Subject: Tender for welding cells, 200 a year

Dear design office,

Our agency equips vocational colleges. Under the next framework contract we want 200 small arc-welding cells a year: a six-axis robot on its stand and two air-operated jigs, on which trainees weld bicycle-frame parts. Control cabinet, power source and fence come under other lots.

The robot must be rated for 6 kg and reach 1,450 mm. The load's centre may lie 100 mm in front of the tool flange and 50 mm beside its axis. The wire must return to a seam within 0.5 mm, and the robot must change from one jig to the other in 1.5 s. A torch cable that catches on the work has cost us many hours, so please avoid that.

One jig holds a 19 x 1.2 mm tube, bent through 160° on a 52 mm centre-line radius, with 115 mm legs. The other holds a 32 mm tube, 300 mm long, crossed at right angles by a 22 mm stem, 385 mm long, 150 mm from its end. Some trainees work seated, so work and hand controls must lie between 400 and 900 mm above the floor. People lean on jigs: allow a 500 N sideways push at 800 mm.

Colleges have 0.5 MPa air, S300 spools of 1.2 mm wire, and 350 A power sources whose 70 mm² work lead ends in an M10 lug. The rooms are dusty and full of spatter; we ask for IP54. The robot must keep its position through ten weeks switched off.

Goods lifts limit us to 450 kg for the cell and 200 kg for any unit carried singly, without wire. Colleges tender their own spares, so bearings, seals and belts must be catalogue sizes.

Our ceiling is €15,000 a cell, delivered. The lowest compliant bid wins.

Regards,
Equipment Purchasing

# The design

**What the brief loads**

The worst case for the shoulder is the arm stretched level with 6 kg held 100 mm beyond the flange. For the wrist it is the same load with the wrist bent square. The jigs see small air forces, but they also see people.

I split the reach as 170 mm from the turning axis to the shoulder, a 610 mm lower arm, and a forearm whose axis lies 180 mm above the elbow joint and runs 645 mm to the wrist centre. Stretched, that is 170 + 610 + √(180² + 645²) = 1,450 mm. Both seams lie about 1 m from the turning axis, so the torch has room to tilt. The pedestal is 440 mm high and puts the shoulder at 915 mm, above all the work.

**Keeping the torch cable out of the jigs**

A cable slung over the arm is cheapest, but it could catch on the large jig's air slide, which stands over the work. I lead it through the forearm axis and the wrist. The bare 25 mm cable passes a 32 mm bore at J4. Its 36 mm ribbed cover passes the wrist's bore, 39.4 mm at its narrowest, and between the two it bows up between the forearm's cheeks.

This decides the drives. The J4 motor can't sit on its own axis, so it lies beside it and drives through a strain-wave gear and a spur pair of 30 and 58 teeth. Ordinary play in that pair would ruin the seam: 0.1 mm at the gear's 43.5 mm radius becomes 0.1 × 506 / 43.5 = 1.2 mm at the contact tip with the wrist bent square. I therefore split the large gear and let four springs turn one half against the pinion with 15 N m. The load asks for about 14. On estimated masses that margin is too thin, so stiffer springs must be found before release.

The J5 and J6 motors could sit behind the elbow and drive through nested tubes, but those would fill the bore I have just cleared. On the wrist they would add weight at the far end. They lie across the forearm instead, each with a toothed belt in its own cheek. J5 ends in a strain-wave gear, J6 in a spur pair and a bevel pair round the hollow output. Tilting J5 alone would turn J6 by 20 / 50 × 14 / 70 = 0.08° a degree, so the cabinet turns J6's motor 64 / 20 = 3.2° with each degree of J5.

**Torque, axis by axis**

My mass estimates are 17 kg for the lower arm, 20 for the elbow, 6 for the feeder, 8 for the forearm and 4 for the wrist. With the arm level, J2 carries, in that order, 50 + 147 + 27 + 82 + 51 N m, and 87 for the load: about 445 N m. A 412 N m reducer is too small. I take the 784 N m size at 101:1; the 2 kW motor gives 6.4 × 101 × 0.8 = 517 N m, rated at 515. That makes a balancer unnecessary.

J3 needs about 130 N m and its reducer is rated at 167. J4 needs 14 and has 39. J5 also needs 14, and has 0.32 × 80 × 0.7 = 17.9, rated at 17. J6 needs 3 and has 10. All six motors have brakes. To keep the arm up when power fails, J2's must hold 445 / 101 = 4.4 N m, which its maker has yet to confirm.

J1 turns at 190°/s on a hollow cycloidal reducer, with the harness up its middle. At least 750 mm of harness hangs free between its two clamps, so ±170° twists it by 170 / 0.75 = 227° a metre. Many robot leads allow only 180°, so these must be ordered for more. A soft steel pin is there to stop an overrun. It bends, and is drawn out by its thread and renewed. The blow it can take must be calculated before release.

**Castings for the links, plate and bar for the jigs**

The price ceiling settles the processes. At 200 a year a die-casting tool never pays back, and links milled from solid turn most of a billet into chips. Sand castings need only patterns and core boxes. They ask for draft, walls of 5 to 9 mm on the links and stock on the machined faces. The base is grey iron and the turret ductile iron, where weight does little harm. From the lower arm outward the castings are A356 aluminium; iron would weigh 2.6 times as much, and J2 already works at 86% of its rating.

Strength isn't what sizes the lower arm. At its waist, a section about 88 mm square with a 7 mm wall, the static moment of about 265 N m gives roughly 5 N/mm². Tripled at the edge of a core hole, that is 15, where A356-T6 endures about 60.

Cast jigs would need a new pattern for each frame part. Mine are 6061 plate cut by laser and bar sawn to length, screwed together on welded steel frames, so a college can replace one block.

**Holding two kinds of tube**

The bent tube hangs over a top peg, with four more pegs beside its legs at 0.1 mm play. An air slide presses its crown down with 0.5 × π × 25² / 4 = 245 N. A second cylinder pulls two pads against the legs with 562 N. One leg then bears on a bare copper shoe, which takes the M10 work lead.

The crossed tubes lie against an upright panel, with the stem sloping at 42°. The 32 mm tube sits in vee blocks, where the stem through it keeps it, and a cone pushes the stem with 157 N on to a copper bar, which takes the other work lead. With a sleeve that insulates the torch from its clamp, this keeps welding current out of the robot's bearings.

I chose hand valves over solenoid valves for price. The cost is that they tell the cabinet nothing, so the trainee has to release each start. The slide opens 70 mm, the pads 32 and the cone up to 50, enough to crush fingers: guards or two-hand valves must be added, and aren't in the model.

**Leads, assembly and service**

Motor power and encoder signals enter the base by two plugs of different size, so they can't be swapped. They rise through J1 and run in a conduit along the lower arm to the elbow. The wrist motors' leads lie still in a carrier inside J4 and take up its turn in loops behind it.

The turret goes on the base with its reducer, and the base on the pedestal by four M16 bolts. J2 and the lower arm follow, then the elbow, which is built on a bench. The forearm comes next, then the wrist, shimmed on a bench and slid between the cheeks. The wrist motors sit on slotted plates, so belts are changed and tensioned with only a cheek cover off. Each axis has a pair of notches for a 6 mm gauge key, which finds its zero again after a motor change.

**Against the brief**

- **6 kg and 1,450 mm:** met by calculation on estimated masses. J2 is at 86% of its rating and J5 at about 80%.
- **Change of jig in 1.5 s:** the jigs stand 97° apart, and 97 / 190 plus a ramp of about 0.2 s is 0.7 s for J1. The whole path is to be tested.
- **Wire within 0.5 mm:** to be tested. J6's gears alone give about 0.07 mm at the wire.
- **Torch cable clear of the work:** to be tested. It runs inside the arm, but its bow is open above and below between the cheeks. The wire liner still hangs in a wide loop behind the robot, and the fence must allow for it.
- **Both tubes held:** missed for the bent tube. Play of 0.1 mm, 110 mm down its legs, lets each leg lean inward by only 0.05°, finer than benders keep, so the lower pegs must become adjustable. The 32 mm tube has no clamp of its own, so how firmly the stem holds it is to be tested.
- **400 to 900 mm:** met for work and levers, missed for two controls used in setting up. The lowest lever's underside is at 449 mm and the top of the work at 817. The air regulator on the small jig's foot reaches only 128 mm, and the cylinders' speed knobs stand at 915 to 1,180. Before release the regulator must move up to the small jig's panel, and throttling silencers on the hand valves must replace the knobs. The regulator's place among the panel's screws and its hose's way to the valve have still to be worked out, and the model has neither change. The feeder's two buttons ride at about 1,660 mm on the arm; the cabinet drives the same motor and gas valve, so nobody needs to reach them.
- **500 N push:** missed at the large jig's valve post, where it puts 500 × 441 / 6 = 37 kN on two M6 foot screws. Before release that post needs a gusset to its foot. The gusset and its screws have still to be worked out for a push from either side, and the model doesn't have them. The small jig's post sees only 500 × 788 / 47,300 = 8.3 N/mm². Whether the other screwed joints shift is to be tested.
- **Air, wire, power source and lug:** met for air, spool and lug. That the robot's weld lead and torch carry 350 A is to be confirmed by their makers. One work lead reaches only one jig, so the agency must be asked for a second.
- **IP54:** lip seals, O-rings and bedded covers are provided; to be tested.
- **Ten weeks off:** met by calculation. The encoders draw 0.3 mA, or 0.5 Ah in that time, and a 3.6 V lithium cell of AA size holds over 2 Ah. The cell and its holder aren't drawn.
- **Mass:** met on estimates: 396 kg of the 450 in all, and 179 kg of the 200 for the arm with feeder, torch and spool hood.
- **Catalogue spares:** met for bearings and belts. Seals such as the 46 x 62 x 7, 54 x 62 x 4 and 115 x 130 x 8 mm are still to be confirmed with suppliers. The J2 and J3 reducers have special holes in their outputs, so they must be ordered to drawing.
- **€15,000:** not costed, so not shown. Suppliers' prices must be gathered before we bid.

Two more weak spots remain. Only J1 has a mechanical stop; the cabinet limits the other axes. J2 and J3 carry enough weight to injure someone in an overrun, so safety is missed there: before release they need buffered stop lugs on their castings. The blow at full speed, the buffers that take it and the range that the lugs cost both axes have still to be worked out, and the lugs alter the patterns. The model doesn't have them. The torch cable bends on about 75 mm, three times its core's diameter, which needs a life test.

design.py (build123d, millimetres) builds the pieces and their assembly, and ends with product, the parts list, where each made piece names the folder of its shop programs. Part 1 of 7:

FILE: design.py
"""Six-axis hollow-wrist arc-welding robot, 6 kg and 1,450 mm, on its pedestal between two pneumatic jigs."""
import math
from functools import cache
from typing import NamedTuple

from build123d import *


# ---------------------------------------------------------------- axes
PEDESTAL = 440
SHOULDER_OUT, SHOULDER_UP = 170, 475
ARM = 610
ELBOW_UP = 180
FOREARM = 645
FLANGE = 100
SWING, LEAN, ELBOW_DIP, WRIST_DIP = -5, -28, 4, 67

FLOOR = Location()
F0 = Pos(0, 0, PEDESTAL)
F1 = F0 * Rot(0, 0, SWING)
F2 = F1 * Pos(SHOULDER_OUT, 0, SHOULDER_UP) * Rot(0, LEAN, 0)
F3 = F2 * Pos(0, 0, ARM) * Rot(0, ELBOW_DIP, 0)
F4 = F3 * Pos(0, 0, ELBOW_UP)
F5 = F4 * Pos(FOREARM, 0, 0) * Rot(0, WRIST_DIP, 0)

X, Y, Z = Vector(1, 0, 0), Vector(0, 1, 0), Vector(0, 0, 1)
OUT = Mode.SUBTRACT

# ---------------------------------------------------------------- threads and screws (ISO 261, 273, 4762, 10642)
PITCH = {3: 0.5, 4: 0.7, 5: 0.8, 6: 1.0, 8: 1.25, 10: 1.5, 12: 1.75, 14: 2.0, 16: 2.0, 22: 1.5, 36: 1.5}
TAP_DRILL = {3: 2.5, 4: 3.3, 5: 4.2, 6: 5.0, 8: 6.8, 10: 8.5, 12: 10.2, 14: 12.0, 16: 14.0, 22: 20.5, 36: 34.5}
CLEARANCE = {3: 3.4, 4: 4.5, 5: 5.5, 6: 6.6, 8: 9, 10: 11, 12: 13.5, 14: 15.5, 16: 18}
HEAD = {3: 5.5, 4: 7, 5: 8.5, 6: 10, 8: 13, 10: 16, 12: 18, 14: 21, 16: 24}
COUNTERBORE = {3: 6.5, 4: 8, 5: 10, 6: 11, 8: 15, 10: 18, 12: 20, 14: 24, 16: 26}
KEY = {3: 2.5, 4: 3, 5: 4, 6: 5, 8: 6, 10: 8, 12: 10, 14: 12, 16: 14}
WASHER_M4, WASHER_M6, WASHER_M10, WASHER_M14, WASHER_M16 = 0.8, 1.6, 2, 2.5, 3
SUNK_HEAD = 2.24
DRILL_POINT = 0.3
LEAD_IN, RING_LEAD, RING_LEAD_SLOPE = 0.5, 2.5, math.tan(math.radians(30))


def polar(r, angle):
    return r * math.cos(math.radians(angle)), r * math.sin(math.radians(angle))


def circle_of(pcd, count, first=0):
    return [polar(pcd / 2, first + 360 * k / count) for k in range(count)]


def grid(us, vs):
    return [(u, v) for v in vs for u in us]


def on_x(x, spots):
    return [Vector(x, u, v) for u, v in spots]


def on_y(y, spots):
    return [Vector(u, y, v) for u, v in spots]


def on_z(z, spots):
    return [Vector(u, v, z) for u, v in spots]


def shifted(spots, du, dv):
    return [(u + du, v + dv) for u, v in spots]


def along(at, way, x_dir=None):
    """The place of a round piece whose own Z points that way."""
    way = Vector(way)
    return Plane(at, x_dir or (Y if abs(way.X) > 0.99 else X - way * way.X), way).location


def point(frame, at):
    return (frame * Pos(at)).position


def heading(frame, way):
    return point(frame, way) - frame.position


def side_plane(y):
    """Sketches drawn in x and z; its normal is -Y."""
    return Plane.XZ.offset(-y)


class Cut(NamedTuple):
    """A machined feature, from its mouth along way: drill, tap, ream, sink, seat (flat floor), bore (a seat that fits), groove or face.
    A bore that an O-ring slides into has a long lead."""
    kind: str
    at: Vector
    way: Vector
    d: float
    depth: float
    cored: float = 0
    through: bool = False
    above: float = 0
    outline: object = None
    lead: float = 0

    def seen_from(self, place):
        back = place.inverse()
        return self._replace(at=point(back, self.at), way=heading(back, self.way))


def drilled(spots, way, d, depth, through=True, above=0):
    return [Cut("drill", Vector(p), way, d, depth, through=through, above=above) for p in spots]


def tapped(spots, way, m, depth, through=False, above=0):
    return [Cut("tap", Vector(p), way, m, depth, through=through, above=above) for p in spots]


def reamed(spots, way, d, depth, through=False, above=0):
    return [Cut("ream", Vector(p), way, d, depth, through=through, above=above) for p in spots]


def seat(at, way, d, depth, cored=0, above=0):
    return [Cut("seat", Vector(at), way, d, depth, cored, above=above)]


def bore(at, way, d, depth, cored=0, through=False, above=0, lead=0):
    return [Cut("bore", Vector(at), way, d, depth, cored, through, above, lead=lead)]


def grooved(at, way, mean_d, wide, depth):
    return [Cut("groove", Vector(at), way, mean_d + wide, depth, mean_d - wide)]


def faced(at, way, outline, depth):
    """Clears the flat face outline, which lies in the plane through at, to that depth."""
    return [Cut("face", Vector(at), way, 0, depth, outline=outline)]


def pilot_depth(cut):
    """How deep the full diameter of the drill goes under a tap or a reamer."""
    return cut.depth if cut.through else cut.depth + (3 * PITCH[cut.d] if cut.kind == "tap" else 0.6)


def cutter(cut):
    """The metal that a feature takes away."""
    r, deep, top = cut.d / 2, cut.depth, -cut.above
    if cut.kind == "face":
        return Solid.extrude(cut.outline, cut.way * deep)
    if cut.kind == "groove":
        return turned(rectangle(cut.cored / 2, r, top, deep), along(cut.at, cut.way))
    if cut.kind == "sink":
        edge = [(r, top), (r, 0), (1, r - 1), (0, r - 1)]
    elif cut.kind == "bore":
        mouth = r + (cut.lead * RING_LEAD_SLOPE or LEAD_IN)
        edge = [(mouth, top), (mouth, 0), (r, cut.lead or LEAD_IN), (r, deep), (0, deep)]
    elif cut.kind == "seat" or cut.through:
        edge = [(r, top), (r, deep), (0, deep)]
    elif cut.kind == "drill":
        edge = [(r, top), (r, deep), (0, deep + DRILL_POINT * cut.d)]
    else:
        small, end = TAP_DRILL[cut.d] if cut.kind == "tap" else cut.d - 0.2, pilot_depth(cut)
        edge = [(r, top), (r, deep), (small / 2, deep), (small / 2, end), (0, end + DRILL_POINT * small)]
    corners = [(a, 0, b) for a, b in dict.fromkeys([(0, top), *edge])]
    return along(cut.at, cut.way) * Solid.revolve(Face(Wire.make_polygon(corners)), 360, Axis.Z)


def machine(cuts, place=None):
    """Takes the features out of the part that is being built; place is where that part lies among them."""
    for kinds in (("face",), ("seat", "groove"), ("bore",), ("sink",), ("drill", "tap", "ream")):
        tools = [cutter(c.seen_from(place) if place else c) for c in cuts if c.kind in kinds]
        if tools:
            add(tools, mode=OUT)


class Screws(NamedTuple):
    """A set of screws: where their heads bear, the way they point, and how much they clamp before their thread grips."""
    m: int
    length: float
    spots: list
    way: Vector
    grip: float
    sunk: bool = False

    def at(self, depth):
        return [p + self.way * depth for p in self.spots]

    def clear(self, start=0, end=None, recess=0, above=0):
        """Clearance holes from start to end, with a counterbore of depth recess or a countersink."""
        holes = drilled(self.at(start), self.way, CLEARANCE[self.m], (self.grip if end is None else end) - start, above=recess + above)
        if recess:
            holes += [Cut("seat", p, self.way, COUNTERBORE[self.m], recess, above=above) for p in self.at(-recess)]
        if self.sunk and not start:
            holes += [Cut("sink", p, self.way, SUNK_HEAD * self.m, 0, above=above) for p in self.spots]
        return holes

    def taps(self, through=0, above=0):
        return tapped(self.at(self.grip), self.way, self.m, through or self.length - self.grip + 2 * PITCH[self.m], bool(through), above)

    def places(self, frame):
        return [frame * along(p, -self.way) for p in self.spots]

    def on_washers(self, thick, d, recess, end, above=0):
        """Clearance holes under washers of that thickness, each sunk in a seat of diameter d."""
        seats = [Cut("seat", p, self.way, d, recess, above=above) for p in self.at(thick - recess)]
        return drilled(self.at(thick), self.way, CLEARANCE[self.m], end, above=recess + above) + seats

    def washers(self, frame, thick):
        return [frame * along(p, -self.way) for p in self.at(thick)]


# ---------------------------------------------------------------- plain solids, outlines and skins
def block(x0, x1, y0, y1, z0, z1):
    return Solid.make_box(abs(x1 - x0), abs(y1 - y0), abs(z1 - z0), Plane((min(x0, x1), min(y0, y1), min(z0, z1))))


def rod(at, way, d, length, end_d=None):
    plane = Plane(along(at, way))
    return Solid.make_cone(d / 2, end_d / 2, length, plane) if end_d else Solid.make_cylinder(d / 2, length, plane)


def outline(corners, plane=Plane.XY):
    """A flat face through corners (u, v) or (u, v, radius)."""
    flat = Face(Wire.make_polygon([c[:2] for c in corners]))
    for u, v, r in (c for c in corners if len(c) == 3):
        flat = flat.fillet_2d(r, [min(flat.vertices(), key=lambda p: math.hypot(p.X - u, p.Y - v))])
    return plane * (flat if flat.normal_at().Z > 0 else -flat)


def rectangle(u0, u1, v0, v1, r=0):
    return [(u, v, r) if r else (u, v) for u, v in ((u0, v0), (u1, v0), (u1, v1), (u0, v1))]


def inset(corners, by):
    """The same outline, smaller by that much all round."""
    area = sum(a[0] * b[1] - a[1] * b[0] for a, b in zip(corners, corners[1:] + corners[:1]))
    result = []
    for a, b, c in zip(corners[-1:] + corners[:-1], corners, corners[1:] + corners[:1]):
        first, second = (Vector(q[0] - p[0], q[1] - p[1]).normalized() * math.copysign(1, area) for p, q in ((a, b), (b, c)))
        move = Z.cross(first + second) * (by / (1 + first.dot(second)))
        convex = math.copysign(1, first.cross(second).Z * area)
        result.append((b[0] + move.X, b[1] + move.Y, *(max(r - by * convex, 1) for r in b[2:])))
    return result


def layered(corners, layers, plane=side_plane):
    """A drafted or crowned slab: the outline at each (level, inset)."""
    return Solid.make_loft([outline(inset(corners, by), plane(level)).outer_wire() for level, by in layers], ruled=True)


def floor_plane(z):
    return Plane.XY.offset(z)


def turned(profile, place=FLOOR):
    """A body of revolution from its half section: (radius, height) or (radius, height, fillet)."""
    return place * Solid.revolve(outline(profile, Plane.XZ), 360, Axis.Z)


def evenly(rows, count):
    """Rows at even steps, on curves through the given ones that never overshoot them."""
    steps = [math.hypot(b[0] - a[0], max(abs(v - u) for u, v in zip(a[1:5], b[1:5]))) for a, b in zip(rows, rows[1:])]
    rates = [[(v - u) / h for u, v in zip(a, b)] for a, b, h in zip(rows, rows[1:], steps)]
    slopes = [rates[0], *([2 * p * q / (p + q) if p * q > 0 else 0 for p, q in zip(a, b)] for a, b in zip(rates, rates[1:])), rates[-1]]
    result = []
    for i in range(count):
        s, k = i * sum(steps) / (count - 1), 0
        while k < len(steps) - 1 and s > steps[k]:
            s, k = s - steps[k], k + 1
        t, h = s / steps[k], steps[k]
        result.append([(1 + 2 * t) * (1 - t) ** 2 * a + t * (1 - t) ** 2 * h * p + t * t * (3 - 2 * t) * b + t * t * (t - 1) * h * q
                       for a, b, p, q in zip(rows[k], rows[k + 1], slopes[k], slopes[k + 1])])
    return result


ROUND = 0.55
DRAFT = math.tan(math.radians(1.5))


def skin(rows, axes, wall=0, mid=0, count=16):
    """A smooth body through rows (station, from, to, below, above, fullness); axes names those three directions.
    It is widest on its parting, where the third is mid. Fullness runs from ROUND to 1, nearly square. With wall: the room inside."""
    def spot(*values):
        return Vector(*(values[axes.index(name)] for name in "xyz"))
    sections = []
    for s, a0, a1, b0, b1, full in evenly(rows, count):
        middle, half, edges = (a0 + a1) / 2, (a1 - a0) / 2 - wall, []
        for side, high, back in ((1, b1 - wall - mid, 1), (-1, b1 - wall - mid, -1), (-1, b0 + wall - mid, 1), (1, b0 + wall - mid, -1)):
            handles = [(half, 0), (half - DRAFT * abs(high) * full, high * full), (half * full, high), (0, high)]
            edges.append(Edge.make_bezier(*(spot(s, middle + side * a, mid + b) for a, b in handles[::back])))
        sections.append(Wire(edges))
    return Solid.make_loft(sections)


def zero_notch(axis, angle, floor, level, depth, long=14):
    """One half of an axis's zero mark: a notch in a rim, from level along the axis. At zero a 6 mm gauge key lies in both halves."""
    face = axis * Rot(0, 0, angle) * outline(rectangle(floor, floor + long, -3, 3, 2.95), floor_plane(level))
    return faced(face.center(), heading(axis, Z * math.copysign(1, depth)), face, abs(depth))


STOCK = 3
PRINT = 25
SQUEEZED = 0.8  # an O-ring's groove is this share of its cord

# ---------------------------------------------------------------- the harness through J1, and its two clamps
WELD_LEAD_D, LOOP_R = 16, 115
SADDLE_WIDE, SADDLE_WALL, SADDLE_EAR, SADDLE_NIP = 18, 2.5, 4, 0.5


class Trunk(NamedTuple):
    """A lead of the harness: the level at which it loops round the base, and where it stands in the sleeve."""
    d: float
    level: float
    at: tuple


class Grip(NamedTuple):
    """A saddle that presses a rubber insert on to its seat, the plane z = 0 of place; the leads (u, height, diameter) run along Y."""
    place: Location
    half: float
    high: float
    leads: list

    @property
    def ears(self):
        return on_z(SADDLE_EAR, [(s * (self.half + 9), 0) for s in (-1, 1)])

    @property
    def screws(self):
        return Screws(5, 14, [point(self.place, p) for p in self.ears], heading(self.place, -Z), SADDLE_EAR)


WELD_TRUNK, POWER_TRUNK, SIGNAL_TRUNK, GAS_TRUNK = TRUNKS = Trunk(WELD_LEAD_D, 15, (9.6, -4.5)), Trunk(14, 31.5, (-10.9, -4)), Trunk(10, 45, (-7.5, 10.6)), Trunk(6, 54.5, (5, 13))
BASE_GRIP_SEAT, TURRET_GRIP_SEAT, TURRET_GRIP_LEVEL, GRIP_POST = 60, -24, 229, 12
BASE_GRIP = Grip(along((LOOP_R, 0, BASE_GRIP_SEAT), -Z, X), 10, 55, [(0, BASE_GRIP_SEAT - t.level, t.d) for t in TRUNKS])
TURRET_GRIP = Grip(along((0, TURRET_GRIP_SEAT, TURRET_GRIP_LEVEL), Y, X), 20, 42, [(t.at[0], t.at[1] - TURRET_GRIP_SEAT, t.d) for t in TRUNKS])

# ---------------------------------------------------------------- base: grey iron, in F0
BASE_BOLTS_APART, FOOT_THICK, FOOT_R, EAR_R, EAR_TIP = 300, 20, 178, 27, 270
DRUM_FOOT_R, DRUM_TOP_R, DRUM_HIGH, BASE_WALL = 157, 147, 174, 9
DECK_UNDER, DECK_TOP = 84, 101
BOX_HALF, BOX_END, BOX_HIGH = 105, 262, 150
BOX_WINDOW = rectangle(-80, 80, 28, 129, 14)
J1_CARRIER_D, SLEEVE_D = 150, 46  # RV-50C reducer
BASE_EARS = grid((-BASE_BOLTS_APART / 2, BASE_BOLTS_APART / 2), (-BASE_BOLTS_APART / 2, BASE_BOLTS_APART / 2))
BASE_DOWELS = [(-160, -40), (160, 40)]
STOP_AT, STOP_D, STOP_SEAT, STOP_SUNK, STOP_PROUD, STOP_BUFFER_D = 170, 25, BOX_HIGH - 2, 40, 40, 31
STOP_BOSS_D, STOP_SCREW_LONG, STOP_SCREW_TIP = 62, 16, Vector(0, STOP_AT + STOP_D / 2, STOP_SEAT - STOP_SUNK + 7)
STOP_SCREW_TAP = tapped([STOP_SCREW_TIP + Y * 18], -Y, 6, 19, True, 3)
J1_NIPPLE, J1_GREASE_PORT = Vector(-153, 0, 91), Vector(-67, 0, DECK_TOP)
J1_MARK_ANGLE, J1_MARK_FLOOR, J1_MIDDLE = 60, 144.5, -90  # J1's zero, half a turn from its stop
J1_CARRIER = Screws(10, 35, on_z(DECK_UNDER, circle_of(125, 9)), Z, DECK_TOP - DECK_UNDER)
SLEEVE_SCREWS = Screws(5, 14, on_z(DECK_UNDER - 5, circle_of(64, 4, 45)), Z, 5)
PLUG_FACE, EARTH_AT = BOX_END + 4, polar(49, 100)
PLUG_PLATE_SCREWS = Screws(5, 12, on_y(PLUG_FACE, grid((-90, 90), (30, 75, 120))), -Y, PLUG_FACE - BOX_END)
LUG_THICK, TOOTHED_WASHER = 1, 0.6
EARTH_SCREW = Screws(5, 10, on_z(DECK_UNDER - LUG_THICK - TOOTHED_WASHER, [EARTH_AT]), Z, LUG_THICK + TOOTHED_WASHER)
BASE_CUTS = [
    *faced((0, 0, -STOCK), Z, outline(rectangle(-225, 225, -225, BOX_END + 45, 45), floor_plane(-STOCK)), STOCK),
    *seat((0, 0, DECK_UNDER - STOCK), Z, 150, STOCK), *seat((0, 0, DECK_UNDER), Z, SLEEVE_D + 8, 3 * SQUEEZED, 40), *bore((0, 0, DECK_UNDER + 3 * SQUEEZED), Z, SLEEVE_D, 15, 40, True),
    *J1_CARRIER.clear(end=24, above=STOCK), *SLEEVE_SCREWS.taps(), *EARTH_SCREW.taps(), *BASE_GRIP.screws.taps(), *reamed(on_z(0, BASE_DOWELS), Z, 12, 12),
    *drilled(on_z(0, BASE_EARS), Z, CLEARANCE[16], FOOT_THICK + 3, above=STOCK),
    *bore((0, 0, DECK_TOP + 5), -Z, J1_CARRIER_D, 5, 40),
    *(cut for ear in on_z(FOOT_THICK + 2, BASE_EARS) for cut in seat(ear, -Z, 34, 2)),
    *seat((0, STOP_AT, BOX_HIGH), -Z, 36, BOX_HIGH - STOP_SEAT), *bore((0, STOP_AT, STOP_SEAT), -Z, STOP_D, STOP_SUNK), *zero_notch(FLOOR, J1_MARK_ANGLE, J1_MARK_FLOOR, DRUM_HIGH, -6),
    *tapped([J1_NIPPLE], X, 8, 10), *drilled([J1_NIPPLE], X, TAP_DRILL[8], J1_GREASE_PORT.X - J1_NIPPLE.X + 2, False), *seat(J1_GREASE_PORT, -Z, 10, 2 * SQUEEZED), *drilled([J1_GREASE_PORT], -Z, 5, DECK_TOP - J1_NIPPLE.Z, False),
    *PLUG_PLATE_SCREWS.taps(through=13), *STOP_SCREW_TAP]


@cache
def base_outside():
    foot = [(*polar(r, 90 * k + angle), fillet) for k in range(4) for r, angle, fillet in ((FOOT_R + 14, 0, 165), (FOOT_R + 1, 29, 50), (EAR_TIP, 45, EAR_R), (FOOT_R + 1, 61, 50))]
    with BuildPart() as part:
        add(layered(foot, [(-STOCK, 0), (FOOT_THICK, 0.8), (FOOT_THICK + 2, 2.5)], floor_plane))
        add(turned([(0, 10), (DRUM_FOOT_R + 8, 10), (DRUM_FOOT_R + 8, FOOT_THICK), (DRUM_FOOT_R, FOOT_THICK + 2, 6), (DRUM_TOP_R, DRUM_HIGH, 2), (0, DRUM_HIGH)]))
        add(Solid.extrude(outline([(-BOX_HALF - 3, -STOCK), (BOX_HALF + 3, -STOCK), (BOX_HALF, BOX_HIGH, 30), (-BOX_HALF, BOX_HIGH, 30)], side_plane(60)), Y * (BOX_END - 60)))
    return part.part


@cache
def base_cores():
    inner = DRUM_TOP_R - BASE_WALL
    with BuildPart() as core:
        add(Solid.extrude(outline(rectangle(BASE_WALL - BOX_HALF, BOX_HALF - BASE_WALL, 9, BOX_HIGH - BASE_WALL, 20), side_plane(100)), Y * (BOX_END - 110)))
        add(rod((0, 0, 0), Z, 2 * DRUM_FOOT_R, DRUM_HIGH, 2 * DRUM_TOP_R + 2), mode=OUT)
        add(rod((0, STOP_AT, STOP_SEAT - STOP_SUNK - 6), Z, STOP_BOSS_D, STOP_SUNK + 2, STOP_BOSS_D + 6), mode=OUT)
        add(Solid.extrude(outline(rectangle(-60, 60, 14, 72, 14), side_plane(100)), Y * 80))
        add(turned([(0, -STOCK - PRINT), (inner + 4, -STOCK - PRINT), (inner + 8, -STOCK), (inner + 5, DECK_UNDER + 4, 8), (80, DECK_UNDER + 4, 6), (74, DECK_UNDER - STOCK), (20, DECK_UNDER - STOCK),
                    (20, DECK_TOP + 5), (82, DECK_TOP + 5), (90, DECK_TOP - 2, 6), (inner + 4, DECK_TOP - 2, 8), (inner, DRUM_HIGH), (inner - 4, DRUM_HIGH + PRINT), (0, DRUM_HIGH + PRINT)]))
        add(rod(J1_NIPPLE, X, 19, J1_GREASE_PORT.X - J1_NIPPLE.X), mode=OUT)
        add(layered(rectangle(LOOP_R - 28, inner + 14, -10, 10, 4), [(BASE_GRIP_SEAT, 0), (DECK_UNDER + 8, -1)], floor_plane), mode=OUT)
        add(Solid.extrude(outline(BOX_WINDOW, side_plane(BOX_END - 20)), Y * 30))
        add(layered(rectangle(-BOX_HALF - 10, BOX_HALF + 10, BOX_END, BOX_END + PRINT), [(-STOCK, 0), (BOX_HIGH + 6, 0)], floor_plane))
    return [core.part]


def casting(outside, cores, cuts):
    with BuildPart() as part:
        add(outside)
        if cores:
            add(cores, mode=OUT)
        machine(cuts)
    return part.part


def make_base():
    return casting(base_outside(), base_cores(), BASE_CUTS)


# ---------------------------------------------------------------- turret: ductile iron, in F1
SKIRT_LOW, SKIRT_R, TURRET_WALL = 177, 147, 9
TURRET_ROWS = [(SKIRT_LOW + 6, -146, 146, -146, 146, ROUND), (205, -141, 141, -138, 141, ROUND), (245, -134, 134, -108, 134, 0.58), (285, -134, 140, -58, 128, 0.66),
               (322, -134, 182, -18, 120, 0.78), (365, -108, 236, -8, 112, 0.84), (420, -72, 252, -5, 104, 0.86), (490, -6, 240, -4, 98, 0.86), (560, 92, 220, -4, 92, 0.86)]
TURRET_ROOM = [(187, -128, 128, -132, 131, ROUND), (205, -124, 124, -126, 127, ROUND), (245, -118, 118, -94, 122, 0.57), (285, -118, 122, -42, 118, 0.66),
               (322, -116, 160, -5, 110, 0.76), (365, -90, 205, 5, 102, 0.8), (420, -55, 215, 7, 94, 0.82), (490, 14, 200, 7, 88, 0.82), (520, 60, 190, 7, 86, 0.82)]
TURRET_GUTTER = [(105, 187), (135, 187, 3), (129, 206, 10), (105, 226)]
BARREL_R, BARREL_LONG = 117, 138
J1_FLANGE_TOP, J1_PILOT_D, J1_ROOF = 160, 182, 203  # RV-50C reducer
J1_BEARING_SEAT, J1_BEARING_WIDE, J1_BEARING_BORE, J1_BEARING_D = 195, 9, 55, 72  # 6811 bearing
J1_SEAL_SEAT, J1_SEAL_D, J1_SEAL_WIDE = J1_BEARING_SEAT + J1_BEARING_WIDE + 1, 62, 7  # shaft seal 46 x 62 x 7
LUG_HALF, LUG_NOSE = 12, STOP_AT + 5
J1_MODULE, J1_TEETH = 2, (21, 72)
J1_MOTOR_ANGLE, J1_MOTOR_SEAT = 106, 218
J1_MOTOR_AT = polar(J1_MODULE * sum(J1_TEETH) / 2, J1_MOTOR_ANGLE)
J2_PILOT_D, J2_PILOT_DEEP, J2_MOTOR_SEAT = 160, 34, 53  # RV-80N reducer
J2_DRAIN = Vector(SHOULDER_OUT, J2_MOTOR_SEAT, SHOULDER_UP - 72)
SHOULDER = (SHOULDER_OUT, SHOULDER_UP)
TAIL = [(-80, 192), (-166, 198, 14), (-203, 243, 10), (-120, 316, 14), (-80, 322)]
TAIL_HALF, TAIL_SLOPE = 68, 41.3
TAIL_LID = along((-162, 0, 279), (-math.sin(math.radians(TAIL_SLOPE)), 0, math.cos(math.radians(TAIL_SLOPE))), Y)
TAIL_LID_SIZE = (108, 64)
TAIL_GLAND = Vector(-140, -TAIL_HALF + 1, 238)
CLIP_ANGLES, CLIP_THICK, CLIP_SCREW_AT = (-50, 24), 1.2, SKIRT_LOW + 4.5
TRANSPORT_HOLE = Vector(145, -14, 327)  # takes the transport bracket, then a blind plug
WELD_LEAD_HOLE = Vector(108, 30, 297)
J1_SEAT_HALF, J1_WELL_HALF, J1_PAD_HALF, J1_PAD_UNDER, J1_WELL_FLOOR = 66.5, 75, 87, 194, J1_MOTOR_SEAT - 2
WELL_LEFT, WELL_RIGHT, WELL_BACK = J1_MOTOR_AT[0] - 88, J1_MOTOR_AT[0] + J1_WELL_HALF, J1_MOTOR_AT[1] - J1_WELL_HALF
WELL_WALL, LINTEL_LOW, LINTEL_TOP = 7, 310, 330  # the walls that part the J1 motor's well from the wiring space
J1_OUTLET = Vector(J1_MOTOR_AT[0], 145, 184)  # lets old grease out
WELL_COVER_SCREWS = Screws(4, 10, on_y(WELL_BACK + 3, grid((-103, 0), [LINTEL_TOP - 7])), -Y, 3)
J2_MARK_FLOOR, ZERO_PAD_TOP = 107.5, SHOULDER_UP + BARREL_R + 4
ZERO_PLATE_SCREWS = Screws(3, 8, on_z(ZERO_PAD_TOP + 2, grid((SHOULDER_OUT - 14, SHOULDER_OUT + 14), [24])), -Z, 2, True)
TURRET_TOOLING_HOLES = drilled(on_z(J1_WELL_FLOOR, shifted([(-78, 62), (78, 62)], *J1_MOTOR_AT)), -Z, CLEARANCE[6], 24, above=2)
J1_CASE = Screws(10, 40, on_z(J1_FLANGE_TOP - 20, circle_of(204, 8, J1_MOTOR_ANGLE + 22.5)), Z, 20)
J1_MOTOR_SCREWS = Screws(8, 25, on_z(J1_MOTOR_SEAT + 12, shifted(circle_of(145, 4, 45), *J1_MOTOR_AT)), -Z, 12)
J2_CASE = Screws(8, 35, on_y(-22, shifted(circle_of(175, 16, 11.25), *SHOULDER)), Y, 22)
J2_MOTOR_SCREWS = Screws(8, 20, on_y(J2_MOTOR_SEAT + 12, shifted(circle_of(145, 4, 45), *SHOULDER)), -Y, 12)
BARREL_TOOLING_HOLES = drilled(J2_CASE.at(J2_CASE.grip)[::2], Y, TAP_DRILL[8], J2_MOTOR_SEAT + 4)
TAIL_LID_SCREWS = Screws(4, 10, [point(TAIL_LID, p) for p in on_z(0, grid((-47, 47), (-25, 25)))], heading(TAIL_LID, -Z), 2)
CLIP_SCREWS = [Screws(4, 8, on_z(CLIP_SCREW_AT, [polar(SKIRT_R + 1 + CLIP_THICK, a)]), -Vector(*polar(1, a)), CLIP_THICK) for a in CLIP_ANGLES]
SPOOL_SEAT_Y, SPOOL_ARM_THICK = J1_MOTOR_AT[1] + 72, 8
SPOOL_ARM_SCREWS = Screws(8, 20, on_y(SPOOL_SEAT_Y + SPOOL_ARM_THICK, [(J1_MOTOR_AT[0] + u, 205) for u in (-30, 0, 30)]), -Y, SPOOL_ARM_THICK)
TURRET_CUTS = [
    *seat((0, 0, J1_FLANGE_TOP - STOCK), Z, 250, STOCK, 150), *bore((0, 0, J1_FLANGE_TOP), Z, J1_PILOT_D, 13, 150, lead=RING_LEAD), *J1_CASE.taps(),
    *seat((0, 0, J1_BEARING_SEAT - 2), Z, 112, 2, 42), *bore((0, 0, J1_BEARING_SEAT), Z, J1_BEARING_D - 0.01, J1_BEARING_WIDE + 0.3, 42), *bore((0, 0, J1_BEARING_SEAT + J1_BEARING_WIDE + 0.3), Z, J1_SEAL_D, J1_SEAL_WIDE + 0.7, 42),
    *seat((0, 0, J1_SEAL_SEAT + J1_SEAL_WIDE), Z, SLEEVE_D + 1, 10, 42), *zero_notch(FLOOR, J1_MARK_ANGLE - J1_MIDDLE, J1_MARK_FLOOR, SKIRT_LOW, 6),
    *tapped([J1_OUTLET], -Y, 6, 10, above=2), *drilled([J1_OUTLET], -Y, TAP_DRILL[6], 33), *WELL_COVER_SCREWS.taps(), *ZERO_PLATE_SCREWS.taps(), *TURRET_GRIP.screws.taps(through=GRIP_POST),
    *faced((0, 0, J1_MOTOR_SEAT + STOCK), -Z, Pos(*J1_MOTOR_AT, J1_MOTOR_SEAT + STOCK) * outline(rectangle(-70, 70, -70, 70, 25)), STOCK),
    *seat((*J1_MOTOR_AT, J1_MOTOR_SEAT), -Z, 110, 6, 106), *seat((*J1_MOTOR_AT, J1_MOTOR_SEAT), -Z, 115.4, 2 * SQUEEZED, 106), *seat((*J1_MOTOR_AT, J1_MOTOR_SEAT - 8), -Z, 50, 33), *J1_MOTOR_SCREWS.taps(), *TURRET_TOOLING_HOLES,
    *(cut for screw in CLIP_SCREWS for cut in screw.taps()), *tapped([TRANSPORT_HOLE], Y, 8, 11),
    *seat((SHOULDER_OUT, -10, SHOULDER_UP), Y, 2 * BARREL_R + 16, 10, 150), *bore((SHOULDER_OUT, 0, SHOULDER_UP), Y, J2_PILOT_D, J2_PILOT_DEEP - 1, 150, lead=RING_LEAD), *J2_CASE.taps(),
    *zero_notch(along((SHOULDER_OUT, 0, SHOULDER_UP), Y, X), -90, J2_MARK_FLOOR, 0, 6),
    *seat((SHOULDER_OUT, J2_MOTOR_SEAT + STOCK, SHOULDER_UP), -Y, 176, STOCK, 100), *seat((SHOULDER_OUT, J2_MOTOR_SEAT, SHOULDER_UP), -Y, 115.4, 2 * SQUEEZED, 100),
    *bore((SHOULDER_OUT, J2_MOTOR_SEAT - 2 * SQUEEZED, SHOULDER_UP), -Y, 110, 17, 100, True), *J2_MOTOR_SCREWS.taps(), *tapped([J2_DRAIN], -Y, 6, 19, True), *BARREL_TOOLING_HOLES,
    *seat(TAIL_GLAND - Y * 20, Y, 54, 20, 28), *tapped([TAIL_GLAND], Y, 36, 12, True),
    *faced(point(TAIL_LID, (0, 0, 2)), heading(TAIL_LID, -Z), TAIL_LID * outline(rectangle(-54.5, 54.5, -32.5, 32.5, 8.5), floor_plane(2)), 4), *TAIL_LID_SCREWS.taps(through=12),
    *faced((0, SPOOL_SEAT_Y + 2, 0), -Y, outline(rectangle(J1_MOTOR_AT[0] - 90, J1_MOTOR_AT[0] + 90, 175, 240, 12), side_plane(SPOOL_SEAT_Y + 2)), 2), *SPOOL_ARM_SCREWS.taps()]


def barrel():
    r = BARREL_R
    return turned([(0, -STOCK), (r + 1, -STOCK), (r + 1, 0), (r - 1, BARREL_LONG - 24, 50), (r - 19, BARREL_LONG), (0, BARREL_LONG)], along((SHOULDER_OUT, 0, SHOULDER_UP), Y))


def motor_pad():
    u, v = J1_MOTOR_AT
    shape = [(u - J1_PAD_HALF, J1_PAD_UNDER, 4), (u + J1_PAD_HALF, J1_PAD_UNDER, 4), (u + J1_PAD_HALF, J1_WELL_FLOOR + 3), (u - J1_PAD_HALF, J1_WELL_FLOOR + 3)]
    pad = layered(shape, [(v - 67, -2), (SPOOL_SEAT_Y + 2, 0)]) & block(-200, 200, 0, 200, 0, J1_WELL_FLOOR)
    return [pad, Pos(u, v) * layered(rectangle(-J1_SEAT_HALF, J1_SEAT_HALF, -J1_SEAT_HALF, J1_SEAT_HALF, 15), [(J1_ROOF, 0), (J1_MOTOR_SEAT + STOCK, 0)], floor_plane)]


@cache
def turret_outside():
    with BuildPart() as part:
        add(skin(TURRET_ROWS, "zxy", count=18))
        add(turned([(0, J1_FLANGE_TOP - STOCK), (SKIRT_R + 1, J1_FLANGE_TOP - STOCK), (SKIRT_R + 1, SKIRT_LOW + 9, 3), (130, SKIRT_LOW + 14), (0, SKIRT_LOW + 14)]))
        add(barrel())
        add(layered(TAIL, [(-TAIL_HALF, 7), (5 - TAIL_HALF, 1.5), (0, 0), (TAIL_HALF - 5, 1.5), (TAIL_HALF, 7)]))
        add(motor_pad())
        add(layered([(130, SKIRT_LOW - 2), (LUG_NOSE, SKIRT_LOW - 2, 4), (LUG_NOSE, SKIRT_LOW + 15, 6), (130, SKIRT_LOW + 22)], [(-LUG_HALF, 3), (2 - LUG_HALF, 1), (0, 0), (LUG_HALF - 2, 1), (LUG_HALF, 3)]))
        add(rod(TRANSPORT_HOLE + Y * 22, -Y, 25, 22, 23))
        add(layered(rectangle(SHOULDER_OUT - 24, SHOULDER_OUT + 24, SHOULDER_UP + BARREL_R - 10, ZERO_PAD_TOP, 2), [(-STOCK, 0.1), (0, 0), (50, 0.5)]))
    return part.part


@cache
def turret_cores():
    u, v = J1_MOTOR_AT
    with BuildPart() as room:
        add(skin(TURRET_ROOM, "zxy", mid=24, count=14))
        add(layered(inset(TAIL, TURRET_WALL), [(TURRET_WALL - TAIL_HALF, 2), (0, 0), (TAIL_HALF - TURRET_WALL, 2)]))
        # The gutter keeps the skirt's wall even where the tail joins it
        add(turned(TURRET_GUTTER) & block(-SKIRT_R, 0, -SKIRT_R, TAIL_HALF - 2 * TURRET_WALL, SKIRT_LOW, LINTEL_LOW))
        well = [(WELL_RIGHT, J1_WELL_FLOOR, 4), (WELL_RIGHT, 560), (-150, 560), (-150, 326), (WELL_LEFT, 326, 4), (WELL_LEFT, J1_WELL_FLOOR, 4)]
        add(layered(well, [(WELL_BACK, 0), (SPOOL_SEAT_Y + 20, 0)]))
        add(block(-150, u, TAIL_HALF + 0.5, SPOOL_SEAT_Y + 20, J1_WELL_FLOOR, 330))
        add(turned([(0, 170), (121, 170), (119, 192, 5), (92, 196, 5), (88, J1_ROOF + 12, 5), (0, J1_ROOF + 12)]), mode=OUT)
        add(block(u, u + J1_PAD_HALF + 6, v + 46, SPOOL_SEAT_Y + 20, J1_WELL_FLOOR, 230))
        add([*motor_pad(), block(u - J1_PAD_HALF, u + J1_PAD_HALF, v - 60, SPOOL_SEAT_Y, SKIRT_LOW, J1_ROOF)], mode=OUT)
        add(rod((u, v, J1_MOTOR_SEAT - 8), Z, 106, 12))
        add([barrel(), block(WELL_RIGHT, WELL_RIGHT + WELL_WALL, WELL_BACK - 8, SPOOL_SEAT_Y, J1_WELL_FLOOR - 20, 560), block(WELL_RIGHT, WELL_RIGHT + WELL_WALL, -60, WELL_BACK, LINTEL_LOW, 560),
             block(WELL_LEFT - 12, WELL_RIGHT, -60, WELL_BACK, LINTEL_LOW, LINTEL_TOP), block(WELL_LEFT - 12, WELL_LEFT, WELL_BACK, TAIL_HALF, LINTEL_LOW, LINTEL_LOW + 12)], mode=OUT)
        add(max(room.solids(), key=lambda s: s.volume), mode=Mode.REPLACE)
        add(rod(TRANSPORT_HOLE, Y, 24, 24), mode=OUT)
        add(layered(rectangle(-36, 36, J1_ROOF, TURRET_GRIP_LEVEL + SADDLE_WIDE / 2, 4), [(TURRET_GRIP_SEAT - GRIP_POST, 0), (TURRET_GRIP_SEAT, 0)]), mode=OUT)
        add([rod(WELD_LEAD_HOLE - Z * 2, Y, 31, 100, 29), rod(TAIL_GLAND + Y * 12, -Y, 30, 34, 28)])
        add(TAIL_LID * Solid.extrude(outline(rectangle(-40, 40, -20, 20, 10), floor_plane(-16)), Z * 24))
    # The seats of the gear's bearing and the sleeve's seal are cored to their machining stock, which keeps their hub as thin as the roof that feeds it.
    bearing_r, seal_r, bearing_end, seal_end = J1_BEARING_D / 2 - STOCK, J1_SEAL_D / 2 - STOCK, J1_BEARING_SEAT + J1_BEARING_WIDE - STOCK, J1_SEAL_SEAT + J1_SEAL_WIDE - STOCK
    hub_steps = [(bearing_r + 0.5, J1_BEARING_SEAT - 2), (bearing_r, bearing_end), (seal_r + 0.5, bearing_end), (seal_r, seal_end), (21, seal_end)]
    gear_room = turned([(0, J1_FLANGE_TOP - STOCK - PRINT), (LUG_NOSE + 5, J1_FLANGE_TOP - STOCK - PRINT), (LUG_NOSE + 5, SKIRT_LOW), (120, SKIRT_LOW, 4), (118, J1_FLANGE_TOP - STOCK), (86, J1_FLANGE_TOP - STOCK), (84, 174), (79, 176),
                        (78, J1_ROOF, 3), (47, J1_ROOF, 3), (45, J1_BEARING_SEAT - 2), *hub_steps, (21, J1_ROOF + 12), (0, J1_ROOF + 12)])
    j2_room = turned([(0, -STOCK - PRINT), (74, -STOCK - PRINT), (77, -STOCK), (76, J2_PILOT_DEEP + 1), (52, J2_PILOT_DEEP + 1), (52, J2_MOTOR_SEAT + STOCK), (107, J2_MOTOR_SEAT + STOCK, 8), (106, BARREL_LONG - 32, 30), (89, BARREL_LONG - 10),
                      (89, BARREL_LONG), (87, BARREL_LONG + PRINT), (0, BARREL_LONG + PRINT)], along((SHOULDER_OUT, 0, SHOULDER_UP), Y))
    screw_boss = rod(J1_MOTOR_SCREWS.at(37)[3], Z, 14, 14, 17)
    return [room.part, gear_room - screw_boss, j2_room]


def make_turret():
    return casting(turret_outside(), turret_cores(), TURRET_CUTS)


WELL_LEADS = {(1, True): 28, (1, False): 38, (2, False): 47, (2, True): 57}  # where the power and signal leads of J1 and J2 rise
WELL_LEAD_X, WELL_COVER_TOP, WELL_COVER_WALL = -103, LINTEL_LOW + 6, 2
WELL_GROMMET = rectangle(WELL_LEAD_X - 6.5, WELL_LEAD_X + 6.5, 21.5, 63.5, 5)


def make_well_cover():
    """It shuts the wiring space off from the J1 motor's well. Its chimney is open at the side, so the leads are laid in with their plugs on."""
    u, v = J1_MOTOR_AT
    left, right, back, side, front, wall = WELL_LEFT + 0.3, WELL_RIGHT - 0.3, v - 68, u - 65.6, TAIL_HALF, WELL_COVER_WALL
    with BuildPart() as part:
        with BuildSketch(floor_plane(J1_WELL_FLOOR)):
            add(outline([(right, back), (right, back + wall), (side, back + wall), (side, front), (left, front), (left, front - wall), (side - wall, front - wall), (side - wall, back)]))
        extrude(amount=WELL_COVER_TOP - J1_WELL_FLOOR)
        with BuildSketch(floor_plane(WELL_COVER_TOP)):
            add(outline([(right, WELL_BACK), (right, back + wall), (side, back + wall), (side, front), (left, front), (left, WELL_BACK)]))
            add([outline(WELL_GROMMET), outline(rectangle(left, WELL_LEAD_X, 26.5, 58.5))], mode=OUT)
        extrude(amount=-wall)
        add(block(left, right, WELL_BACK, WELL_BACK + WELL_COVER_SCREWS.grip, WELL_COVER_TOP - wall, LINTEL_TOP - 2))
        add(layered(rectangle(left, right, J1_WELL_FLOOR + 0.2, LINTEL_TOP + 10, 4), [(0, 0), (v, 0)]), mode=Mode.INTERSECT)
        add(block(u - J1_SEAT_HALF - 0.3, u + J1_SEAT_HALF + 0.3, 0, v, J1_WELL_FLOOR, J1_MOTOR_SEAT + 0.2), mode=OUT)
        machine(WELL_COVER_SCREWS.clear())
    return part.part


def make_well_grommet():
    """Split along its four holes."""
    low, top = WELL_COVER_TOP - WELL_COVER_WALL, WELL_COVER_TOP
    return unit([prism(WELL_GROMMET, low, top), block(WELL_LEFT, WELL_LEAD_X, 26.5, 58.5, low, top), prism(inset(WELL_GROMMET, -1.5), top, top + 2), prism(inset(WELL_GROMMET, -1.5), low - 2, low)],
                [disc(8 if power else 6, low - 2, top + 2, WELL_LEAD_X, y) for (_, power), y in WELL_LEADS.items()])


# ---------------------------------------------------------------- lower arm: A356, in F2
ARM_WALL = 7
ARM_ROWS = [(-105, -78, -44, -14, 14, 0.8), (-99, -84, -36, -38, 38, 0.86), (-85, -91, -30, -63, 63, 0.92), (-60, -101, -28, -87, 87, 0.95), (-25, -115, -28, -103, 103, 0.95), (15, -130, -28, -105, 105, 0.95),
            (60, -148, -32, -92, 92, 0.93), (112, -163, -52, -69, 69, 0.88), (190, -166, -70, -52, 52, 0.86), (300, -160, -71, -44, 44, 0.86), (400, -153, -66, -44, 44, 0.86), (490, -143, -58, -51, 51, 0.86),
            (550, -130, -50, -66, 66, 0.9), (595, -116, -46, -77, 77, 0.94), (628, -105, -45, -76, 76, 0.95), (655, -96, -45, -64, 64, 0.93), (674, -89, -46, -45, 45, 0.9), (684, -84, -49, -26, 26, 0.85), (687, -80, -54, -12, 12, 0.8)]
HUB2_R, HUB2_RIM, HUB2_FLOOR, J2_OUTPUT, HUB2_MOUTH = 110, -3, -62, -42, 88
HUB3_R, HUB3_RIM, HUB3_FLOOR, J3_OUTPUT, HUB3_MOUTH = 82, -38, -75, -58, 63
HUB2_POCKET, HUB3_POCKET, HUB_PILOT, HUB_CORED = 190, 149, 5.5, 9  # milled 1.5 clear of the reducers' cases and 2 of their screws
CLAMP_SEATS, CONDUIT_X, CLAMP_BOLTS, CLAMP_FOOT = ((162, -171), (508, -150)), -28, (0, 50), 5
CORE_HOLES, CORE_HOLE_D = (215, 440), 36
J2_OUTPUT_SCREWS = Screws(14, 40, on_y(HUB2_FLOOR + 6 - WASHER_M14, [(s * u, v) for s in (-1, 1) for u, v in ((42, -30), (45, 0), (42, 30))]), Y, J2_OUTPUT - HUB2_FLOOR - 6 + WASHER_M14)
J3_OUTPUT_SCREWS = Screws(10, 30, on_y(HUB3_FLOOR + 5 - WASHER_M10, [(s * u, ARM + v) for s in (-1, 1) for u, v in ((31, -22), (34, 0), (31, 22))]), Y, J3_OUTPUT - HUB3_FLOOR - 5 + WASHER_M10)
J2_DOWEL, J3_DOWEL = Vector(0, J2_OUTPUT, 45), Vector(0, J3_OUTPUT, ARM + 34)  # the reducers' pilots centre the arm, and these diamond pins only clock it
J2_DOWEL_D, J3_DOWEL_D, DIAMOND_LAND, DIAMOND_PLAY = 10, 8, 2, 0.03
J3_MARK_FLOOR = 79.5
ARM_NIPPLES = [Vector(0, HUB2_FLOOR, -36), Vector(0, HUB3_FLOOR, ARM - 27)]
CLAMP_SCREWS = Screws(6, 20, [Vector(CONDUIT_X + u, y - CLAMP_FOOT - WASHER_M6, z) for z, y in CLAMP_SEATS for u in CLAMP_BOLTS], Y, CLAMP_FOOT + WASHER_M6)
ARM_TOOLING_HOLES = drilled([Vector(p.X, -48, p.Z) for p in CLAMP_SCREWS.spots], -Y, 6, 52)
ARM_CUTS = [
    *seat((0, HUB2_RIM + STOCK, 0), -Y, 2 * HUB2_R + 8, STOCK, 186), *seat((0, J2_OUTPUT + HUB_CORED, 0), -Y, HUB2_POCKET, HUB_CORED - HUB_PILOT, 132), *bore((0, J2_OUTPUT + HUB_PILOT, 0), -Y, 140, HUB_PILOT),
    *seat((0, HUB3_RIM + STOCK, ARM), -Y, 2 * HUB3_R + 12, STOCK, 138), *seat((0, HUB3_RIM, ARM), -Y, HUB3_POCKET, HUB3_RIM - J3_OUTPUT - HUB_PILOT, 136),
    *seat((0, J3_OUTPUT + HUB_CORED, ARM), -Y, HUB3_POCKET - 6, HUB_CORED - HUB_PILOT, 97), *bore((0, J3_OUTPUT + HUB_PILOT, ARM), -Y, 105, HUB_PILOT),
    *J2_OUTPUT_SCREWS.on_washers(WASHER_M14, 29, 6, 18, 3), *J3_OUTPUT_SCREWS.on_washers(WASHER_M10, 21, 5, 16, 3), *reamed([J2_DOWEL], -Y, J2_DOWEL_D, J2_DOWEL_D + 1, above=STOCK), *reamed([J3_DOWEL], -Y, J3_DOWEL_D, J3_DOWEL_D + 1, above=STOCK),
    *zero_notch(along((0, 0, 0), Y, X), -90, J2_MARK_FLOOR, HUB2_RIM, -6), *zero_notch(along((0, 0, ARM), Y, X), 180, J3_MARK_FLOOR, HUB3_RIM, -6),
    *tapped(ARM_NIPPLES, Y, 8, 24, True),
    *(cut for z, y in CLAMP_SEATS for cut in faced((0, y - 2, 0), Y, outline(rectangle(-62, 52, z - 17, z + 17, 11), side_plane(y - 2)), 2)), *CLAMP_SCREWS.taps(through=26, above=2), *ARM_TOOLING_HOLES]


def hub(z, r, rim, long):
    """The drum that covers a reducer and runs into the arm's skin."""
    return turned([(0, rim + STOCK), (r, rim + STOCK), (r, rim - 0.4 * long, 1.5 * long), (r - 13, rim - long), (0, rim - long)], along((0, 0, z), Y))

@cache
def arm_outside():
    with BuildPart() as part:
        add(skin(ARM_ROWS, "zyx", count=44))
        add(hub(0, HUB2_R, HUB2_RIM, 78))
        add(hub(ARM, HUB3_R, HUB3_RIM, 42))
        for z, y in CLAMP_SEATS:
            add(layered([(y - 2, z - 10, 2), (y + 26, z - 14), (y + 26, z + 14), (y - 2, z + 10, 2)], [(-38, 1), (0, 0), (30, 0.8)], Plane.YZ.offset))
    return part.part


def hub_cores(z, rim, floor, output, mouth, pocket, pilot):
    """The recess over the screws, and the pocket that covers the reducer."""
    place = along((0, 0, z), Y)
    recess = turned([(0, floor), (mouth - 8, floor, 5), (mouth - 1, floor - 48, 60), (mouth + 3, -195), (0, -195)], place)
    room = turned([(0, output + STOCK), (pilot - 4, output + STOCK), (pilot - 2.5, output + HUB_CORED), (pocket - 1, output + HUB_CORED, 3), (pocket, rim + STOCK), (pocket + 14, rim + STOCK), (pocket + 14, rim + STOCK + PRINT), (0, rim + STOCK + PRINT)], place)
    return [recess, room]


@cache
def arm_cores():
    with BuildPart() as room:
        add(skin(ARM_ROWS[6:13], "zyx", ARM_WALL, count=14))
        add(rod((0, 0, 0), -Y, 2 * HUB2_MOUTH + 24, 200), mode=OUT)
        add(rod((0, 0, ARM), -Y, 2 * HUB3_MOUTH + 24, 200), mode=OUT)
        add(max(room.solids(), key=lambda s: s.volume), mode=Mode.REPLACE)
        add([rod((0, -100, z), Y, CORE_HOLE_D, 65) for z in CORE_HOLES])
    return [room.part, *hub_cores(0, HUB2_RIM, HUB2_FLOOR, J2_OUTPUT, HUB2_MOUTH, HUB2_POCKET / 2 + 4.5, 70), *hub_cores(ARM, HUB3_RIM, HUB3_FLOOR, J3_OUTPUT, HUB3_MOUTH, HUB3_POCKET / 2 - 2.5, 52.5)]


def make_lower_arm():
    return casting(arm_outside(), arm_cores(), ARM_CUTS)


# ---------------------------------------------------------------- elbow housing: A356, in F3
ELBOW_WALL, WEB_NEAR, WEB_FAR = 7, -35, 38
WEB = [(-90, -90, 88), (114, -90, 190), (238, 56, 160), (240, 130), (70, 130), (66, 80, 14), (20, 90, 40), (-90, 90, 88)]
WEB_ROOM = [(96, -8, 8), (106, -64, 8), (196, 22, 100), (226, 72, 8), (220, 118), (92, 118), (84, 56, 20)]
ELBOW_BACK, GUIDE_FLANGE = 8, 6
BELLY_ROWS = [(ELBOW_BACK, 138, 226, -38, 38, 0.7), (30, 116, 240, -54, 56, 0.75), (80, 92, 256, -62, 70, 0.7), (150, 78, 268, -66, 80, 0.66), (212, 80, 272, -73, 84, 0.62), (236, 92, 260, -73, 76, 0.58), (258, 108, 252, -70, 70, ROUND)]
LID = [(26, 293, 20), (26, 181, 24), (108, 144, 40), (218, 144, 20), (218, 293, 20)]
LID_SEAT, LID_TOP, FAR_SEAT = -74, -98, 92
NOSE_R, NOSE_END, J4_BEARING_SEAT = 71, 271, 245
FAR_WINDOW, FAR_WALL = rectangle(35, 210, 185, 269, 4), 15
J4_MODULE, J4_TEETH, J4_MOTOR_ANGLE = 1.5, (30, 58), 45
J4_DRIVE_AT = shifted([polar(J4_MODULE * sum(J4_TEETH) / 2, J4_MOTOR_ANGLE)], 0, ELBOW_UP)[0]
J4_AXIS = along((0, 0, ELBOW_UP), X)
BRACKET_FROM, BRACKET_TO, BRACKET_HALF, BRACKET_EAR, BRACKET_SEAT = 143, 181.5, 40, 58, 78  # the J4 drive's bracket, and its seat in the far wall
BRACKET_MIDDLE, BRACKET_HOLES = (BRACKET_FROM + BRACKET_TO) / 2, (J4_DRIVE_AT[1] - 50, J4_DRIVE_AT[1] + 50)
J4_BRACKET_SCREWS = Screws(6, 20, on_y(FAR_SEAT - 6.5, grid((BRACKET_MIDDLE - 11.5, BRACKET_MIDDLE + 11.5), BRACKET_HOLES)), -Y, FAR_SEAT - 6.5 - BRACKET_SEAT)
BRACKET_DOWELS = on_y(BRACKET_SEAT, grid([BRACKET_MIDDLE], BRACKET_HOLES))
GEAR_CUP_D, J4_OUTLET, J4_MARK_ANGLE, J4_MARK_FLOOR = 95, Vector(236, NOSE_R + 3, ELBOW_UP), 195, 67.5
WEB_COVER = [(216, 79, 7), (150, 79, 20), (99, 52, 7), (126, -25, 7), (184, 18, 80)]
J3_FLANGE_SEAT, J3_PILOT_D, J3_MOTOR_SEAT = -15, 124, 25  # RV-20E reducer
J3_MOTOR_RING, J3_MOTOR_CORD = 74, 1.5  # an O-ring in a groove of its own, so that the whole pilot centres the motor
J3_DRAIN = Vector(0, J3_MOTOR_SEAT, -49)
GLAND_AT, GLAND_WAY = Vector(112, -84, 112), Vector(-0.8, -0.6, 0)
ELBOW_NIPPLE, NIPPLE_TAIL = Vector(94, -44, 24), 26
SHELF_SEAT = 80
J3_CASE = Screws(6, 30, on_y(WEB_NEAR, circle_of(135, 16, 11.25)), Y, 20)
J3_MOTOR_SCREWS = Screws(6, 16, on_y(J3_MOTOR_SEAT + 8, circle_of(90, 4, 45)), -Y, 8)
LID_SCREWS = Screws(4, 20, on_y(LID_SEAT - 12, [(209, 214), (205, 156), (128, 153), (198, 284), (35, 224), (46, 284)]), Y, 12)
FAR_COVER_SCREWS = Screws(5, 12, on_y(FAR_SEAT + 3, grid((54, 133, 198), (177, 283))), -Y, 3)
WEB_COVER_SCREWS = Screws(4, 10, on_y(WEB_NEAR, [(202, 71), (152, 71), (110, 49), (173, 21), (129, -12)]), Y, 2)
J4_OUTER = Screws(5, 20, on_x(J4_BEARING_SEAT + 9.5, shifted(circle_of(105, 8, 22.5), 0, ELBOW_UP)), -X, 9.5)  # RU85 bearing
ELBOW_BLOCK_SCREWS = Screws(4, 10, on_y(LID_SEAT - 3, [(72, 281), (162, 281)]), Y, 3)
J3_LEAD_HOLE, J3_LEAD_HOLE_D = Vector(112, FAR_SEAT, 165), 26  # the J3 motor's plugs pass it
SHELF_SCREWS = Screws(8, 25, on_z(SHELF_SEAT + 8, grid((-100, -76), (-18, 20))), -Z, 8)
GUIDE_SCREWS = Screws(4, 16, on_x(ELBOW_BACK - GUIDE_FLANGE - WASHER_M4, [(0, ELBOW_UP - 36), (0, ELBOW_UP + 36)]), X, GUIDE_FLANGE + WASHER_M4)
